Subject: Tealight chafing dish for home buffets

Hello,

We sell tableware to households and need a chafing dish: a covered serving pan that stands over tealights and keeps cooked food warm on the table, with no mains lead. We expect to sell 30,000 a year.

People will cook in the pan and serve from it. It must work on any household hob, induction included, and go into an oven 450 mm wide inside, at 200 °C with its lid on. Pan and lid go in the dishwasher. The pan should hold at least 4 litres to the brim and up to 5 kg of food. Food that comes to the table at 80 °C should still be above 60 °C after 90 minutes with the lid mostly closed, and it mustn't scorch in patches.

It has to burn ordinary tealights, up to 39 mm across and 16 mm high. They must be easy to light and replace, and the flames shouldn't blacken the pan. The table may be bare wood, so keep the heat off it.

Guests should see the food without lifting the lid. The lid is lifted with one gloved hand, so keep it under 1.2 kg, with at least 35 mm of finger room under its handle. It mustn't slide off or drop into the food.

Hosts will carry the whole set, full and lit, from kitchen to table in two hands without touching the hot pan. It must stay upright on a 10 degree slope, as on a lawn or a trolley ramp.

For storage, the complete set must fit a space 500 mm long, 300 mm wide and 225 mm high, and weigh under 4 kg empty.

Please send us your proposal with your reasons, and tell us plainly where it falls short.

Kind regards,
Product manager, tableware

## Design

**What it has to carry**

1. **Loads.** Five kilos of food is 49 N; I design for 60 N. With pan and lid, 85 N rests on the stand. The whole set weighs 3.4 kg empty, so carrying it full takes 33 + 60 = 93 N, and I use 95 N. The pan's two handles get a proof load of 200 N together and the lid's handle 30 N. A hand scraping wax out of a candle cup may press with 50 N.

**Heat from two small flames**

2. **No water bath.** A bath would even out the heat. But 20 mm of water under the pan is about 1.1 litres, and warming it by 50 K takes 230 kJ, nearly three hours of what two candles deliver. With its own pan it also adds over 20 mm, which breaks the 225 mm limit, as the set already stands 222 mm high. The flames heat the pan directly.

3. **Two candles.** Each gives about 35 W, of which perhaps a third enters the pan: 23 W in all. Lid and walls lose about 0.15 m² × 10 W/m²K × 45 K = 68 W. Five kilos of food at 3.5 kJ/kgK then cools by about 9 K an hour, to 66 °C after 90 minutes. Less food cools faster: by the same sum, (68 − 23) W × 5400 s / (3500 J/kgK × 20 K) = 3.5 kg is the least that stays above 60 °C. With 5 kg, one candle would leave about 63 °C, too little margin for a lid that is opened. Two cups stand 118 mm apart, with room for a third between them if tests ask for it.

4. **A spreading base.** Bare 0.76 mm stainless could scorch food above each flame. A 3.04 mm aluminium plate conducts over 50 times as much heat sideways (3.04 × 225 against 0.76 × 16). Dishwashers attack bare aluminium, so a 0.61 mm cap closes it in. The cap is 430 steel, which is magnetic, for induction hobs. The base is 4.4 mm thick.

5. **Flame height.** The cup's floor lies 54.2 mm under the pan. A fresh 16 mm candle leaves 38 mm for a flame of 25 to 35 mm. More height would be safer against soot, but the hot gases would mix with more cool air before they reach the pan.

**A pan that cooks, pours and lifts out**

6. **Pan.** It is drawn from 0.76 mm stainless 304. The outline is 312 × 231 mm at the top of the upright wall, with 37 mm corners and walls opening 5° for the draw. A flared rim gives the lid its seat. Capacity is about 640 cm² × 6.2 cm + 720 cm² × 1.0 cm = 4.7 litres.

7. **Pan handles.** Each is one stainless casting on two rivets 120 mm apart. Its arms pass under the flare to a flat grip, which stands 35 mm off the rim so that gloved fingers pass through. With a 13 mm slot they could only hook under the grip, and a full, hot pan could slip from them. At 100 N a handle, an arm's root sees 50 N × 55 mm / 17 mm³ = 162 MPa in bending, against a yield of 205 MPa. Over the handles the pan is 437 mm long.

**An open stand that can be carried**

8. **Seats under the base.** Hanging the pan by its rim would put a ring right under the flare, where the handles' arms leave the wall. Instead, four S-shaped legs each have a level seat under the pan's base. A ring higher up guides the pan, with about 3 mm of play at each end and 4 mm at each side. The open frame lets air in to the flames.

9. **Wire size.** Two loops on the top ring carry the set. Each loop end takes 24 N at 61 mm: 89 MPa in 5.5 mm wire. In 4 mm wire it would be over 230 MPa, past yield. All rings, legs and loops use the same wire. The loops' ends lie within 6 mm of the legs' heads, so only a short piece of ring carries the load between them.

10. **Footing.** The base ring is 164 mm wide between wire centres. With the full set's weight about 105 mm up, it tips at arctan(82/105), about 38°. A strip along the ring's long axis holds the cups, its middle 9.5 mm above the table.

**A lid that shows the food and stays put**

11. **Glass in a steel band.** Steel would hide the food. A 4 mm tempered pane, domed so that condensate runs to the edge, sits in a 0.46 mm stainless band that guards its edge. The band lies in the pan's flare. Its skirt reaches about 5 mm into the upright wall, with just over 1 mm of play a side, so the lid can't slide off or tip in. Steam leaves at the metal seat, so there is no gasket to wear.

12. **Handle through glass.** Riveting straight onto glass could crack it. Each rivet has a shoulder that stops against a steel washer, so the riveting force bypasses the pane. Silicone washers, squeezed from 2 to 1.6 mm on both faces, seal the hole. The bow's middle stands 59 mm above the glass. It falls 20 mm towards the uprights, which leaves 59 − 20 = 39 mm for fingers there. A bow 20 mm lower would give 35 mm only over its middle 55 mm.

**Making 30,000 a year**

- Pan, base cap, cups, carrier strip and band: blanked and formed in dies, which this volume justifies. The pan and cap need generous radii and walls that open toward the mouth.
- Spreader: blanked at 3.42 mm, then struck hot between cap and pan until it fills the cap and bonds to both.
- Rings, legs and loops: CNC-bent wire, welded in a jig and polished. Leg heads and loop ends are notched to cup the top ring, so that their whole section fuses.
- Pan handles: investment cast, drilled and polished.
- Lid handle: bent rod with flattened, pierced ends.
- Rivets: cold headed. Silicone washers: moulded.
- Bought: the glass pane, drilled before tempering; ISO 7093 size 4 washers; tealights.

**Assembly**

1. Lay the spreader in the cap and the pan on top, strike the base hot, and weld the cap's rim all round.
2. Polish the pan, then rivet on the handles from inside.
3. Put the band on the pane from below, hem its skirt and roll its lip shut.
4. Fit silicone washers, steel washers and lid handle; push the rivets up from below and set them.
5. Spot weld the cups to the strip, and the strip to the base ring.
6. Weld on the legs, the top ring and then the loops; polish.
7. Drop in the tealights, then the pan, then the lid.

**Check against the brief**

| Target | Verdict |
|---|---|
| 4 litres, 5 kg of food | volume met: 4.7 litres to the brim; designed for 60 N, but 5 kg of thin soup would overflow |
| 500 × 300 × 225 mm | met as drawn: 450 × 258 × 222 mm; a tolerance sum must show that 2.6 mm of spare height is enough |
| Under 4 kg empty | met: 3.4 kg |
| Tealight 39 × 16 mm | met: 40 mm bore |
| Easy to light and replace | to be tested: the pan is lifted out first, and a fingertip through a hole in each cup works the candle up by its side |
| Above 60 °C after 90 minutes | to be tested; about 66 °C by estimate with 5 kg, but missed below about 3.5 kg: that needs more heat or less loss, or a smallest portion agreed with you |
| No scorching | to be tested |
| No soot on the pan | to be tested; a 35 mm flame clears the base by only 3 mm |
| Any hob | to be tested; the cap is magnetic |
| Oven 450 mm wide, 200 °C | fit met: 437 mm over the pan's handles; the silicone is to be tested hot |
| Dishwasher | to be tested; the aluminium is sealed in |
| Heat off the table | to be tested; 9.5 mm air gap |
| Food visible | met through the clear glass; misting is to be tested |
| Lid under 1.2 kg, 35 mm for fingers | met: 0.9 kg; 59 mm for fingers at the middle and 39 mm beside the uprights |
| Lid stays put | met: the skirt reaches 5 mm into the wall with 1 mm of play, and the band is 16 mm longer and wider than the wall's outline |
| Carried full | to be tested; 89 MPa in bending |
| 10° slope | met: about 38° |

Weak spots that stay open:

- The candles slow cooling; they can't reheat a full pan.
- The pan grips leave only 6 mm at each side of a 450 mm oven, so the shelf must be drawn out before the pan is lifted.
- The pan grips reach out over the carrying loops, 57 mm above them. That is room for a gloved hand, but it works under hot metal; whether it keeps clear is to be tested. If not, the loops must reach further out; the 500 mm space leaves 25 mm a side.
- Under the proof load each handle rivet pulls on the pan's 0.76 mm wall with about 170 N. The test must show that the wall doesn't dent.
- Twist adds to the bending in the stand. I estimate nearly 100 MPa at the loops' roots and 70 MPa at the legs' heads, with higher local peaks at the welds. A proof load must confirm them.
- Each seat overlaps the base's flat by about 7 mm, and by 4 mm with the pan pushed to one end. The thin cap is backed by solid aluminium there, but denting should be checked.
- A 50 N push on one cup could take the carrier strip past its yield point if the ring lets its ends tilt: 210 MPa against 205, and more at the pilot hole. The strip must be made thicker, or the ring's hold on its ends worked out, before release.
- Three bonded metals may bow the base when hot. Its flatness on a hob is to be tested, and the striking die's crown found by trial pieces.

design.py (build123d, millimetres) builds the pieces and their assembly, and ends with product, the parts list, where each made piece names the folder of its shop programs. Its other words: bodies: what moves as one, the first standing still; joins: how the copies of a body hold; joints: a tree, each at 0 in the pose drawn; loose: taken away before the rest moves; order: each copy with the way it comes from, and how far; show: about six seconds of the product at work; carries: the load of its use; yearly: how many are made in a year; spec: the ratings, loads, sizes and flows of such a product.

FILE: design.py
"""Rectangular buffet server: a stainless pan with a glass lid, on a wire stand over two tealights."""

from math import asin, cos, degrees, radians, sin, sqrt, tan

from build123d import *


# Stand; lengths and widths are to the middle of the wire
wire_d = 5.5
base_length, base_width = 333, 164
ring_length, ring_width, ring_corner, ring_z = 316, 238, 44, 91.5
leg_y, leg_lean, leg_bend, seat_z = 75, 4, 8.5, 64
loop_reach, loop_tip_r, loop_side_r = 222, 80, 45
cope_d, cope_depth = 5.6, 1.5  # loops and legs are notched to cup the top ring, so that their whole section fuses
carrier_lap, carrier_width, carrier_t = 3, 20, 2.28  # each end runs on past the base ring's crown, where it is welded
carrier_land, carrier_ramp, carrier_rise, carrier_bend, carrier_corner = 20, 20, 4, 3, 6
pilot_d = 4  # the die's pilot holes lie under the cups, each between two spot welds
cup_x, cup_height, cup_floor_r = 59, 32, 2.5
cup_bore, cup_t = 40, 0.76  # takes a standard tealight, 39 across at most
cup_flare, cup_flare_angle, cup_flare_r = 4.5, 40, 10
cup_lip, cup_lip_r = 1.5, 2  # a level lip leaves a square edge
finger_d, finger_z, finger_turn = 19, 14, 45  # a hole to push the tealight up by; spilt wax stays under its sill
tealight_d, tealight_height, wick_d, wick_height = 38, 16, 1.5, 8

# Pan; its plan is the outside of the wall where the flare begins
pan_length, pan_width, pan_bow, pan_corner = 312, 231, 1000, 37
wall_height, wall_draft, floor_r = 62.5, 5, 11
flare_width, flare_angle, flare_r = 11.5, 39, 4
rim_width, rim_r = 13.5, 3  # the rim ends level; its edge is polished round, and drawn square
pan_t, spreader_t, cap_t = 0.76, 3.04, 0.61
cap_seam, cap_slope, cap_r = 50, 60, 9  # the cap ends so many degrees up the floor's radius
seam_land = 1  # the aluminium stops so far under the cap's rim, clear of its weld
trim = 4  # drawn beyond a rim, and cut off

# Pan handle; x is out from the plan, z up from the rivets
rivet_y, rivet_drop = 60, 21
rivet_head_d, rivet_head_h, rivet_tail_d, rivet_tail_h = 12, 3, 11, 2  # the lid's rivets have the same head
rivet_d, rivet_play = 6, 0.2
pad_d, pad_t, pad_r, pad_rise = 20, 4, 1.9, 7  # the pad reaches up to the stiff root of the flare
arm_line, arm_bends = [(-3, -10), (0, 15.5), (26.5, 35), (68, 46)], [7, 20]  # long enough for gloved fingers to pass inside the grip
arm_rows = [  # sections from the pad to the grip's middle: (way along arm_line, y) of outer and inner edge, thickness
    ((21, 64), (21, 55), 3), ((26, 62), (26, 54), 4), ((32, 59), (32, 52.5), 4.8),
    ((42.5, 55), (42, 49.5), 5), ((54, 54), (53.5, 48.5), 5), ((66, 53), (64.5, 47.5), 5),
    ((78, 51), (75.5, 45.5), 5), ((87, 45.5), (80.5, 39), 4.4),
    ((92.5, 34), (82, 29), 4), ((95, 18), (81.5, 16), 4), ((95.5, 0), (81.5, 0), 4)]

# Lid
glass_t, glass_edge_r, glass_hole = 4, 1.5, 8
glass_play = 0.7  # between the glass and the band's wall, before that is rolled in
dome_rows = [(305, 224, 33, 0), (268, 183, 34, 6), (214, 124, 30, 11.5), (140, 40, 14, 15)]  # length, width, corner, rise
band_out, band_lip = 8, 5
band_t, skirt_in, skirt_depth, skirt_r = 0.46, 2.5, 14, 1.2  # the skirt drops inside the pan's upright wall
hem_height, hem_width, hem_r = 3, 1.1, 0.5  # the skirt ends in a flat hem
bow_d, bow_height, bow_length, bow_lean = 4.5, 56.5, 123, 2  # high enough for fingers right up to the uprights
crown_r, crown_angle, shoulder_r, ankle_r = 105, 13.5, 21, 4.5
foot_length, foot_t, foot_width, foot_blend = 9.5, 0.4 * bow_d, 1.96 * bow_d, 1.2 * bow_d
foot_x, foot_tail_d, foot_tail_h = 55.5, 6.5, 2.5
shoulder_d, tenon_d, lead_in, lead_length = 6, 4, 0.25, 0.7  # the lid rivet
seal_d, seal_bore, seal_t, seal_fitted = 12, 5.8, 2, 1.6  # tight on the rivet's shoulder
sleeve_length = 1.7  # each seal lines its half of the hole in the glass
washer_d, washer_bore, washer_t = 12, 4.3, 1  # ISO 7093, size 4

# Sizes and places that follow
wire_r = wire_d / 2
carrier_length = base_length + 2 * carrier_lap
cup_z = wire_d + carrier_rise + carrier_t
finger_seat = Plane(Rot(0, 0, finger_turn) * Pos(cup_bore / 2, 0, finger_z) * Rot(0, 90, 0))
pan_z = seat_z + wire_r + cap_t + spreader_t
heel = wall_height * tan(radians(wall_draft))
floor_in = heel + floor_r * tan(radians(45 - wall_draft / 2))
cap_height = cap_t + spreader_t + floor_r * (1 - cos(radians(cap_seam)))
cap_out = floor_r * sin(radians(cap_seam)) - floor_in + cap_t / sin(radians(cap_slope))
band_r = glass_edge_r + band_t
skirt_line = [(-skirt_in, -skirt_depth), (-skirt_in, -band_t)]
glass_z = (pan_z + wall_height + (band_out - band_r) * tan(radians(flare_angle))
           + (pan_t + band_r) / cos(radians(flare_angle)) - glass_edge_r)  # the band lies in the pan's flare
dome_z = glass_z + dome_rows[-1][3]
shoulder_length = glass_t + 2 * seal_fitted
shoulder_line = [(shoulder_d / 2, 0), (shoulder_d / 2, shoulder_length - lead_length), (shoulder_d / 2 - lead_in, shoulder_length)]
bow_z = dome_z + glass_t + seal_fitted + washer_t
rivet_hole, foot_hole = rivet_d + rivet_play, tenon_d + rivet_play
both_ends = [Rot(0, 0, 0), Rot(0, 0, 180)]
handle_place = Pos(pan_length / 2, 0, wall_height - rivet_drop)
wall_r = pan_bow - rivet_drop * tan(radians(wall_draft))
rivet_seats = [Pos(-pan_bow, 0, 0) * Rot(0, 0, degrees(asin(y / wall_r))) * Pos(wall_r, 0, 0) * Rot(0, 90 + wall_draft, 0)
               for y in (-rivet_y, rivet_y)]
rivet_places = [end * handle_place * seat for end in both_ends for seat in rivet_seats]


def barrel(length, width, corner, bow=pan_bow):
    """A rectangle with bowed sides and round corners."""
    with BuildSketch() as shape:
        Circle(length)
        for quarter, size in enumerate((length, width, length, width)):
            with PolarLocations(bow - size / 2, 1, 90 * quarter):
                Circle(bow, mode=Mode.INTERSECT)
        fillet(shape.vertices(), corner)
    return shape.face()


def plan(out):
    """The pan's plan, grown by out all round."""
    return barrel(pan_length + 2 * out, pan_width + 2 * out, pan_corner + out, pan_bow + out)


def strip(points, radii, t):
    """The section of sheet t thick that lies left of a line with rounded bends."""
    with BuildSketch() as section:
        with BuildLine():
            FilletPolyline(points, radius=radii)
            offset(amount=t, side=Side.LEFT)
        make_face()
    return section.face()


def all_round(section):
    """A section, drawn as (out from the plan, z), led all round the pan's plan."""
    with BuildPart() as ring:
        with BuildSketch(Plane.XZ.shift_origin((pan_length / 2, 0, 0))):
            add(section)
        sweep(path=plan(0).outer_wire(), is_frenet=True)
    return ring.part


def wall(line, radii, t):
    return all_round(strip(line, radii, t))


def dish(line, radii, t):
    """A drawn shell: a wall of sheet round a flat floor."""
    with BuildPart() as shell:
        add(wall(line, radii, t))
        with BuildSketch(Plane.XY.offset(line[0][1])):
            add(plan(line[0][0]))
        extrude(amount=t)
    return shell.part


def rod(path, d=wire_d):
    with BuildPart() as wire:
        with BuildSketch(Plane(path @ 0, z_dir=path % 0)):
            Circle(d / 2)
        sweep(path=path)
    return wire.part


def crossing(length, width, corner, y):
    """The x at which a ring's corner crosses y."""
    return length / 2 - corner + sqrt(corner**2 - (y - width / 2 + corner) ** 2)


def coped(path, ends):
    """A wire whose ends (0, 1 or both) have a round notch along y, cope_depth deep."""
    with BuildPart() as wire:
        add(rod(path))
        with Locations([path @ end + (path % end) * (1 if end else -1) * (cope_d / 2 - cope_depth) for end in ends]):
            Cylinder(cope_d / 2, 2 * wire_d, rotation=(90, 0, 0), mode=Mode.SUBTRACT)
    return wire.part


def leg_path():
    """From the base ring up to the level seat that carries the pan, and up again to the top ring."""
    way = Vector(0, 0, 1).rotate(Axis.Y, leg_lean)
    foot = Vector(crossing(base_length, base_width, base_width / 2, leg_y), 0, wire_r) + way * wire_r * (1 + way.X)
    head = Vector(crossing(ring_length, ring_width, ring_corner, leg_y), 0, ring_z) - way * (wire_r - cope_depth)
    knees = [end + way * (seat_z - end.Z) / way.Z for end in (foot, head)]
    return FilletPolyline(foot, *knees, head, radius=leg_bend).wire()


def loop_path():
    """A bow whose straight ends run square into the top ring."""
    with BuildLine() as loop:
        tip = JernArc((loop_reach, 0), (0, 1), loop_tip_r, 45)
        side = JernArc(tip @ 1, tip % 1, loop_side_r, 45)
        Line(side @ 1, (ring_length / 2 + wire_r - cope_depth, (side @ 1).Y))
        mirror(about=Plane.XZ)
    return Wire(loop.edges()).clean()


def make_base_ring():
    """Butt welded at the rear, and ground flush."""
    return rod(SlotOverall(base_length, base_width).wire())


def make_top_ring():
    """Butt welded at the rear, and ground flush."""
    return rod(RectangleRounded(ring_length, ring_width, ring_corner).wire())


def make_leg():
    return coped(leg_path(), [1])


def make_loop():
    return coped(loop_path(), [0, 1])


def make_carrier():
    """Its raised middle keeps the hot cups off the table."""
    half = carrier_length / 2
    side = [(half - carrier_land - carrier_ramp, carrier_rise), (half - carrier_land, 0), (half, 0)]
    radii = [carrier_bend, carrier_bend + carrier_t]
    with BuildPart() as carrier:
        with BuildSketch(Plane.XZ):
            add(strip([(-x, z) for x, z in side[::-1]] + side, radii[::-1] + radii, carrier_t))
        extrude(amount=carrier_width / 2, both=True)
        corners = carrier.edges().filter_by(Axis.Z).group_by(Axis.X)
        fillet(corners[0] + corners[-1], carrier_corner)
        with GridLocations(2 * cup_x, 0, 2, 1):
            Hole(pilot_d / 2)
    return carrier.part


def cup_shell():
    r, slope = cup_bore / 2 + cup_t, tan(radians(cup_flare_angle))
    line = [(0, 0), (r, 0), (r, cup_height - cup_flare * slope), (r + cup_flare, cup_height), (r + cup_flare + cup_lip + trim, cup_height)]
    with BuildPart() as shell:
        with BuildSketch(Plane.XZ):
            add(strip(line, [cup_floor_r, cup_flare_r, cup_lip_r], cup_t))
        revolve(axis=Axis.Z)
    return shell.part


def make_cup():
    """It is welded on with its finger hole to the rear."""
    with BuildPart() as cup:
        add(cup_shell())
        Cylinder(cup_bore / 2 + cup_t + cup_flare + cup_lip, 4 * cup_height, mode=Mode.INTERSECT)
        with BuildSketch(finger_seat):
            Circle(finger_d / 2)
        extrude(amount=cup_bore / 4, both=True, mode=Mode.SUBTRACT)
    return cup.part


def make_tealight():
    with BuildPart() as tealight:
        with BuildSketch():
            Circle(tealight_d / 2)
        extrude(amount=tealight_height)
        fillet(tealight.edges().sort_by(Axis.Z)[0], cup_floor_r / 2)
        with BuildSketch():
            Circle(wick_d / 2)
        extrude(amount=tealight_height + wick_height)
    return tealight.part


def pan_shell():
    rim_z = wall_height + flare_width * tan(radians(flare_angle))
    line = [(-floor_in - pan_t, 0), (-heel, 0), (0, wall_height), (flare_width, rim_z), (rim_width + trim, rim_z)]
    return dish(line, [floor_r, flare_r, rim_r], pan_t)


def make_pan():
    with BuildPart() as pan:
        add(pan_shell())
        with BuildSketch():
            add(plan(rim_width))
        extrude(amount=2 * wall_height, both=True, mode=Mode.INTERSECT)
        with Locations(rivet_places):
            Cylinder(rivet_hole / 2, 4 * pan_t, mode=Mode.SUBTRACT)
    return pan.part


def cap_shell():
    slope = tan(radians(cap_slope))
    line = [(-floor_in - cap_r, 0), (cap_out - cap_height / slope, 0), (cap_out + trim, cap_height + trim * slope)]
    return dish(line, [cap_r], cap_t)


def make_cap():
    """The pan's underside: it covers the spreader, and its rim meets the body."""
    with BuildPart() as cap:
        add(cap_shell())
        split(bisect_by=Plane.XY.offset(cap_height), keep=Keep.BOTTOM)
    return cap.part


def make_spreader():
    """As struck: the aluminium fills the room between the cap and the pan, to just under the cap's rim."""
    slope, inner, top = tan(radians(cap_slope)), -floor_in - cap_r, cap_height - cap_t - seam_land
    rim = floor_r * sin(radians(cap_seam)) - floor_in - seam_land / slope
    with BuildSketch() as edge:
        with BuildLine():
            under = FilletPolyline((inner, 0), (rim - top / slope, 0), (rim, top), radius=cap_r - cap_t)
            Polyline(under @ 1, (-floor_in, top), (-floor_in, spreader_t), (inner, spreader_t), under @ 0)
        make_face()
        with Locations((-floor_in, spreader_t + floor_r)):
            Circle(floor_r, mode=Mode.SUBTRACT)
    with BuildPart() as spreader:
        with BuildSketch():
            add(plan(inner))
        extrude(amount=spreader_t)
        add(all_round(edge.face()))
    return spreader.part


def arm_path():
    with BuildLine(Plane.XZ) as arm:
        FilletPolyline(arm_line, radius=arm_bends)
    return arm.wire()


def handle_casting():
    """Two round arms rise from the pads, pass under the flare and widen into a flat grip."""
    path = arm_path()
    with BuildPart() as casting:
        for side, rows in ((-1, arm_rows), (1, arm_rows[-2::-1])):
            for *edges, t in rows:
                outer, inner = (path @ (way / path.length) + Vector(0, side * y, 0) for way, y in edges)
                top = (path % (sum(way for way, _ in edges) / 2 / path.length)).cross(Axis.Y.direction)
                across = outer - inner
                with BuildSketch(Plane((outer + inner) / 2, x_dir=across, z_dir=across.cross(top))):
                    SlotOverall(across.length, t)
        loft()
        with BuildPart() as pads:
            with BuildSketch(*rivet_seats):
                SlotCenterPoint((-pad_rise / 2, 0), (0, 0), pad_d)
            extrude(amount=pad_t)
            fillet(pads.edges().filter_by(GeomType.CIRCLE), pad_r)
    return casting.part


def make_pan_handle():
    with BuildPart() as handle:
        add(handle_casting())
        with Locations(rivet_seats):
            Cylinder(rivet_hole / 2, 4 * pad_t, mode=Mode.SUBTRACT)
    return handle.part


def rivet_head(z):
    return Edge.make_tangent_arc((0, z - rivet_head_h), (1, 0), (rivet_head_d / 2, z - rivet_head_h / 6))


def set_rivet(shank, tail_d, tail_h):
    """A rivet as set: a domed head, a shank through the points (r, z) and a spread tail."""
    under, over = shank[0][1], shank[-1][1]
    head = rivet_head(under)
    with BuildPart() as rivet:
        with BuildSketch(Plane.XZ):
            with BuildLine():
                add(head)
                Polyline(head @ 1, (rivet_head_d / 2, under), *shank,
                         (tail_d / 2, over), (tail_d / 2, over + tail_h), (0, over + tail_h), head @ 0)
            make_face()
        revolve(axis=Axis.Z)
        fillet(rivet.edges().sort_by(Axis.Z)[-1], tail_h / 2)
    return rivet.part


def make_rivet():
    """The head lies inside the pan, and the swollen shank fills and seals its hole."""
    return set_rivet([(rivet_hole / 2, -pan_t), (rivet_hole / 2, pad_t)], rivet_tail_d, rivet_tail_h)


def make_glass():
    with BuildPart() as glass:
        with BuildSketch():
            add(plan(band_out - band_t))
        extrude(amount=glass_t)
        fillet(glass.edges().filter_by(GeomType.CIRCLE), glass_edge_r)
        for z, mode in ((glass_t, Mode.ADD), (0, Mode.SUBTRACT)):
            for *sizes, rise in dome_rows:
                with BuildSketch(Plane.XY.offset(z + rise)):
                    add(barrel(*sizes))
            loft(mode=mode)
        with GridLocations(2 * foot_x, 0, 2, 1):
            Hole(glass_hole / 2)
    return glass.part


def make_band():
    """As rolled shut: a hemmed skirt that locates the lid, a ledge under the glass, the outer wall and the lip on top."""
    # seamless, where a lid maker would butt weld a hoop of roll-formed strip
    top = glass_t + band_t
    hem = [(-skirt_in - hem_width, hem_height - skirt_depth), (-skirt_in - hem_width, -skirt_depth)]
    channel = [(band_out, -band_t), (band_out, top), (band_out - band_lip, top)]
    return wall([*hem, *skirt_line, *channel], [hem_r, hem_r, skirt_r, band_r, band_r], band_t)


def bow_path(length=bow_length):
    steep = 90 - bow_lean
    with BuildLine() as bow:
        crown = JernArc((0, bow_height), (1, 0), crown_r, -crown_angle)
        shoulder = JernArc(crown @ 1, crown % 1, shoulder_r, crown_angle - steep)
        drop = (shoulder @ 1).Y - ankle_r * (1 - cos(radians(steep)))
        shank = PolarLine(shoulder @ 1, drop / sin(radians(steep)), -steep)
        ankle = JernArc(shank @ 1, shank % 1, ankle_r, steep)
        Line(ankle @ 1, (length / 2, 0))
        mirror(about=Plane.YZ)
    return Pos(0, 0, bow_d / 2) * Rot(90, 0, 0) * Wire(bow.edges()).clean()


def make_lid_handle():
    flat = bow_length / 2 - foot_length
    with BuildPart() as handle:
        with BuildSketch(Plane.YZ.offset(flat)):
            Rectangle(foot_width, foot_t, align=(Align.CENTER, Align.MIN))
        extrude(amount=foot_length)
        with BuildSketch(Plane.YZ.offset(flat - foot_blend)) as round_end:
            Circle(bow_d / 2, align=(Align.CENTER, Align.MIN))
        loft([handle.faces().sort_by(Axis.X)[0], round_end.sketch.face()])
        mirror(about=Plane.YZ)
        add(rod(bow_path(2 * (flat - foot_blend)), bow_d))
        with GridLocations(2 * foot_x, 0, 2, 1):
            Hole(foot_hole / 2)
    return handle.part


def make_washer(d=washer_d, bore=washer_bore, t=washer_t):
    with BuildPart() as washer:
        with BuildSketch():
            Circle(d / 2)
            Circle(bore / 2, mode=Mode.SUBTRACT)
        extrude(amount=t)
    return washer.part


def make_seal():
    """Its flange cushions the face of the glass; its sleeve centres the rivet and keeps it off the hole's edge."""
    with BuildPart() as seal:
        add(make_washer(seal_d, seal_bore, seal_t))
        add(make_washer(glass_hole, seal_bore, seal_t + sleeve_length))
    return seal.part


def make_lid_rivet():
    """Its shoulder stops against the washer: that sets the seals' squeeze and keeps the riveting force off the glass."""
    shank = [*shoulder_line, (foot_hole / 2, shoulder_length), (foot_hole / 2, shoulder_length + washer_t + foot_t)]
    return set_rivet(shank, foot_tail_d, foot_tail_h)


if __name__ == "__main__":
    leg, loop, cup, tealight = make_leg(), make_loop(), make_cup(), make_tealight()
    handle, rivet = make_pan_handle(), make_rivet()
    seal, washer, lid_rivet = make_seal(), make_washer(), make_lid_rivet()
    cup_xs, foot_xs = (cup_x, -cup_x), (foot_x, -foot_x)
    seal_place = Pos(0, 0, -(glass_t + seal_t + seal_fitted) / 2)  # squeezed alike on both faces
    assembly = Compound(children=[
        Pos(0, 0, wire_r) * make_base_ring(),  # Base ring-1
        Pos(0, 0, wire_d) * make_carrier(),  # Cup carrier-1
        *[Pos(x, 0, cup_z) * Rot(0, 0, 90 - finger_turn) * cup for x in cup_xs],  # Candle cup
        *[end * Pos(0, y, 0) * leg for end in both_ends for y in (-leg_y, leg_y)],  # Leg
        Pos(0, 0, ring_z) * make_top_ring(),  # Top ring-1
        *[Pos(0, 0, ring_z) * end * loop for end in both_ends],  # Carrying loop
        *[Pos(x, 0, cup_z + cup_t) * tealight for x in cup_xs],  # Tealight
        Pos(0, 0, seat_z + wire_r) * make_cap(),  # Base cap-1
        Pos(0, 0, pan_z - spreader_t) * make_spreader(),  # Heat spreader-1
        Pos(0, 0, pan_z) * make_pan(),  # Pan-1
        *[Pos(0, 0, pan_z) * end * handle_place * handle for end in both_ends],  # Pan handle
        *[Pos(0, 0, pan_z) * place * rivet for place in rivet_places],  # Rivet
        Pos(0, 0, glass_z) * make_glass(),  # Glass pane-1
        Pos(0, 0, glass_z) * make_band(),  # Rim band-1
        *[Pos(x, 0, dome_z + glass_t / 2) * Rot(flip, 0, 0) * seal_place * seal for flip in (180, 0) for x in foot_xs],  # Sealing washer
        Pos(0, 0, bow_z) * make_lid_handle(),  # Lid handle-1
        *[Pos(x, 0, bow_z - washer_t) * washer for x in foot_xs],  # Foot washer
        *[Pos(x, 0, dome_z - seal_fitted) * lid_rivet for x in foot_xs],  # Lid rivet
    ])


def copies(name, count):
    return [f"{name}-{n + 1}" for n in range(count)]


def made(folder, material="stainless steel 304", finish="polished stainless steel", **more):
    return {"folder": folder, "material": material, "finish": finish, **more}


up, down, right, left = [0, 0, 1], [0, 0, -1], [1, 0, 0], [-1, 0, 0]
legs, loops, cups, tealights = copies("Leg", 4), copies("Carrying loop", 2), copies("Candle cup", 2), copies("Tealight", 2)
handles, rivets, seals = copies("Pan handle", 2), copies("Rivet", 4), copies("Sealing washer", 4)
washers, lid_rivets = copies("Foot washer", 2), copies("Lid rivet", 2)
product = {
    "name": "Buffet server with tealight stand",
    "yearly": 30000,
    "pieces": {
        "Base ring": made("base_ring"),
        "Top ring": made("top_ring"),
        "Leg": made("leg"),
        "Carrying loop": made("loop"),
        "Cup carrier": made("carrier"),
        "Candle cup": made("cup"),
        "Pan": made("pan"),
        "Heat spreader": made("spreader", "aluminium 1050-H14", "aluminium", set=True),
        "Base cap": made("cap", "stainless steel 430"),
        "Pan handle": made("pan_handle"),
        "Rivet": made("rivet", set=True),
        "Rim band": made("band", set=True),
        "Lid handle": made("lid_handle"),
        "Lid rivet": made("lid_rivet", set=True),
        "Sealing washer": made("seal", "silicone", "grey rubber"),
        "Glass pane": {"bought": "tempered glass lid pane 327 x 246 x 4", "material": "glass", "finish": "clear"},
        "Foot washer": {"bought": "large washer ISO 7093 4.3 x 12 x 1", "material": "stainless steel 304", "finish": "stainless steel"},
        # white wax and a cotton wick in an aluminium shell
        "Tealight": {"bought": "tealight candle 38 x 16, 35 W", "material": "paraffin wax", "finish": "white plastic", "grams": 14},
    },
    "bodies": {
        "stand": ["Base ring-1", "Top ring-1", "Cup carrier-1", *legs, *loops, *cups, *tealights],
        "pan": ["Pan-1", "Heat spreader-1", "Base cap-1", *handles, *rivets],
        "lid": ["Glass pane-1", "Rim band-1", "Lid handle-1", *seals, *washers, *lid_rivets],
    },
    "joins": [
        # notched ends get a TIG fillet all round, feet and carrier are resistance welded; beads and set-down aren't drawn
        *[[leg, ring, "weld"] for leg in legs for ring in ("Base ring-1", "Top ring-1")],
        *[[loop, "Top ring-1", "weld"] for loop in loops],
        ["Cup carrier-1", "Base ring-1", "weld"],
        *[[cup, "Cup carrier-1", "weld"] for cup in cups],  # spot welds
        *[[tealight, cup, "rests"] for tealight, cup in zip(tealights, cups)],
        ["Base cap-1", "Pan-1", "weld"],  # one tight seam all round the cap's rim, laid once the base is struck
        # impact bonded: struck at 540 C, the aluminium fills the cap and pressure-welds to both skins
        *[["Heat spreader-1", skin, "weld"] for skin in ("Base cap-1", "Pan-1")],
        *[[rivet, held, "stake"] for n, rivet in enumerate(rivets) for held in (handles[n // 2], "Pan-1")],
        ["Rim band-1", "Glass pane-1", "crimp"],
        *[[rivet, "Lid handle-1", "stake"] for rivet in lid_rivets],
    ],

    "joints": [  # pan and lid only lie in place, and are lifted right away by hand
        {"name": "pan", "type": "slide", "on": "stand", "moves": "pan", "at": [0, 0, pan_z], "axis": up, "range": [0, 120], "loose": True},
        {"name": "lid", "type": "slide", "on": "pan", "moves": "lid", "at": [0, 0, glass_z], "axis": up, "range": [0, 100], "loose": True},
    ],

    "order": [
        {"put": ["Base ring-1"]},
        {"group": "burners", "steps": [{"put": ["Cup carrier-1"]}, {"put": cups, "from": up, "travel": 20}]},
        {"put": ["@burners"], "from": up, "travel": 30},
        {"put": legs, "from": up, "travel": 30},
        {"put": ["Top ring-1"], "from": up, "travel": 30},
        {"put": loops[:1], "from": right, "travel": 30},
        {"put": loops[1:], "from": left, "travel": 30},
        {"put": tealights, "from": up, "travel": 90},
        {"group": "pan", "steps": [
            {"put": ["Base cap-1"]},
            {"put": ["Heat spreader-1"], "from": up, "travel": 20},
            {"put": ["Pan-1"], "from": up, "travel": 20},
            {"put": handles[:1], "from": right, "travel": 40},
            {"put": handles[1:], "from": left, "travel": 40},
            *[{"put": [rivet], "from": list(-Plane(place).z_dir), "travel": 20} for rivet, place in zip(rivets, rivet_places)],
        ]},
        {"put": ["@pan"], "from": up, "travel": 60},
        {"group": "lid", "steps": [
            {"put": ["Glass pane-1"]},
            {"put": ["Rim band-1"], "from": down, "travel": 30},
            {"put": seals[2:], "from": down, "travel": 30},
            {"put": seals[:2], "from": up, "travel": 20},
            {"put": washers, "from": up, "travel": 20},
            {"put": ["Lid handle-1"], "from": up, "travel": 20},
            {"put": lid_rivets, "from": down, "travel": 40},
        ]},
        {"put": ["@lid"], "from": up, "travel": 40},
    ],
    "show": [
        {"move": {"pan": 90}, "seconds": 1.2},
        {"light": True, "seconds": 0.8},
        {"move": {"pan": 0}, "seconds": 1.2},
        {"move": {"lid": 90}, "seconds": 1.4},
        {"move": {"lid": 0}, "seconds": 1.4},
    ],
    "carries": [{"on": ["Pan-1"], "newtons": 60}],  # a full pan of food
    "spec": {
        "size": [2 * loop_reach + wire_d, pan_width + 2 * rim_width, bow_z + bow_height + bow_d],
        "grams": 3420,
        "hot": {tealight: 1000 for tealight in tealights},  # the flame above each wick; the wax stays near 60 C
        "loads": [
            {"on": handles, "newtons": 200, "way": up},  # the proof load of the pair; a full pan with its lid weighs 85 N
            {"on": loops, "newtons": 95, "way": up},  # the whole set, full, carried in both hands
            {"on": "Lid handle-1", "newtons": 30, "way": up},
            {"on": cups[0], "newtons": 50, "way": down},  # a hand scraping wax out of a cup
        ],
    },
}
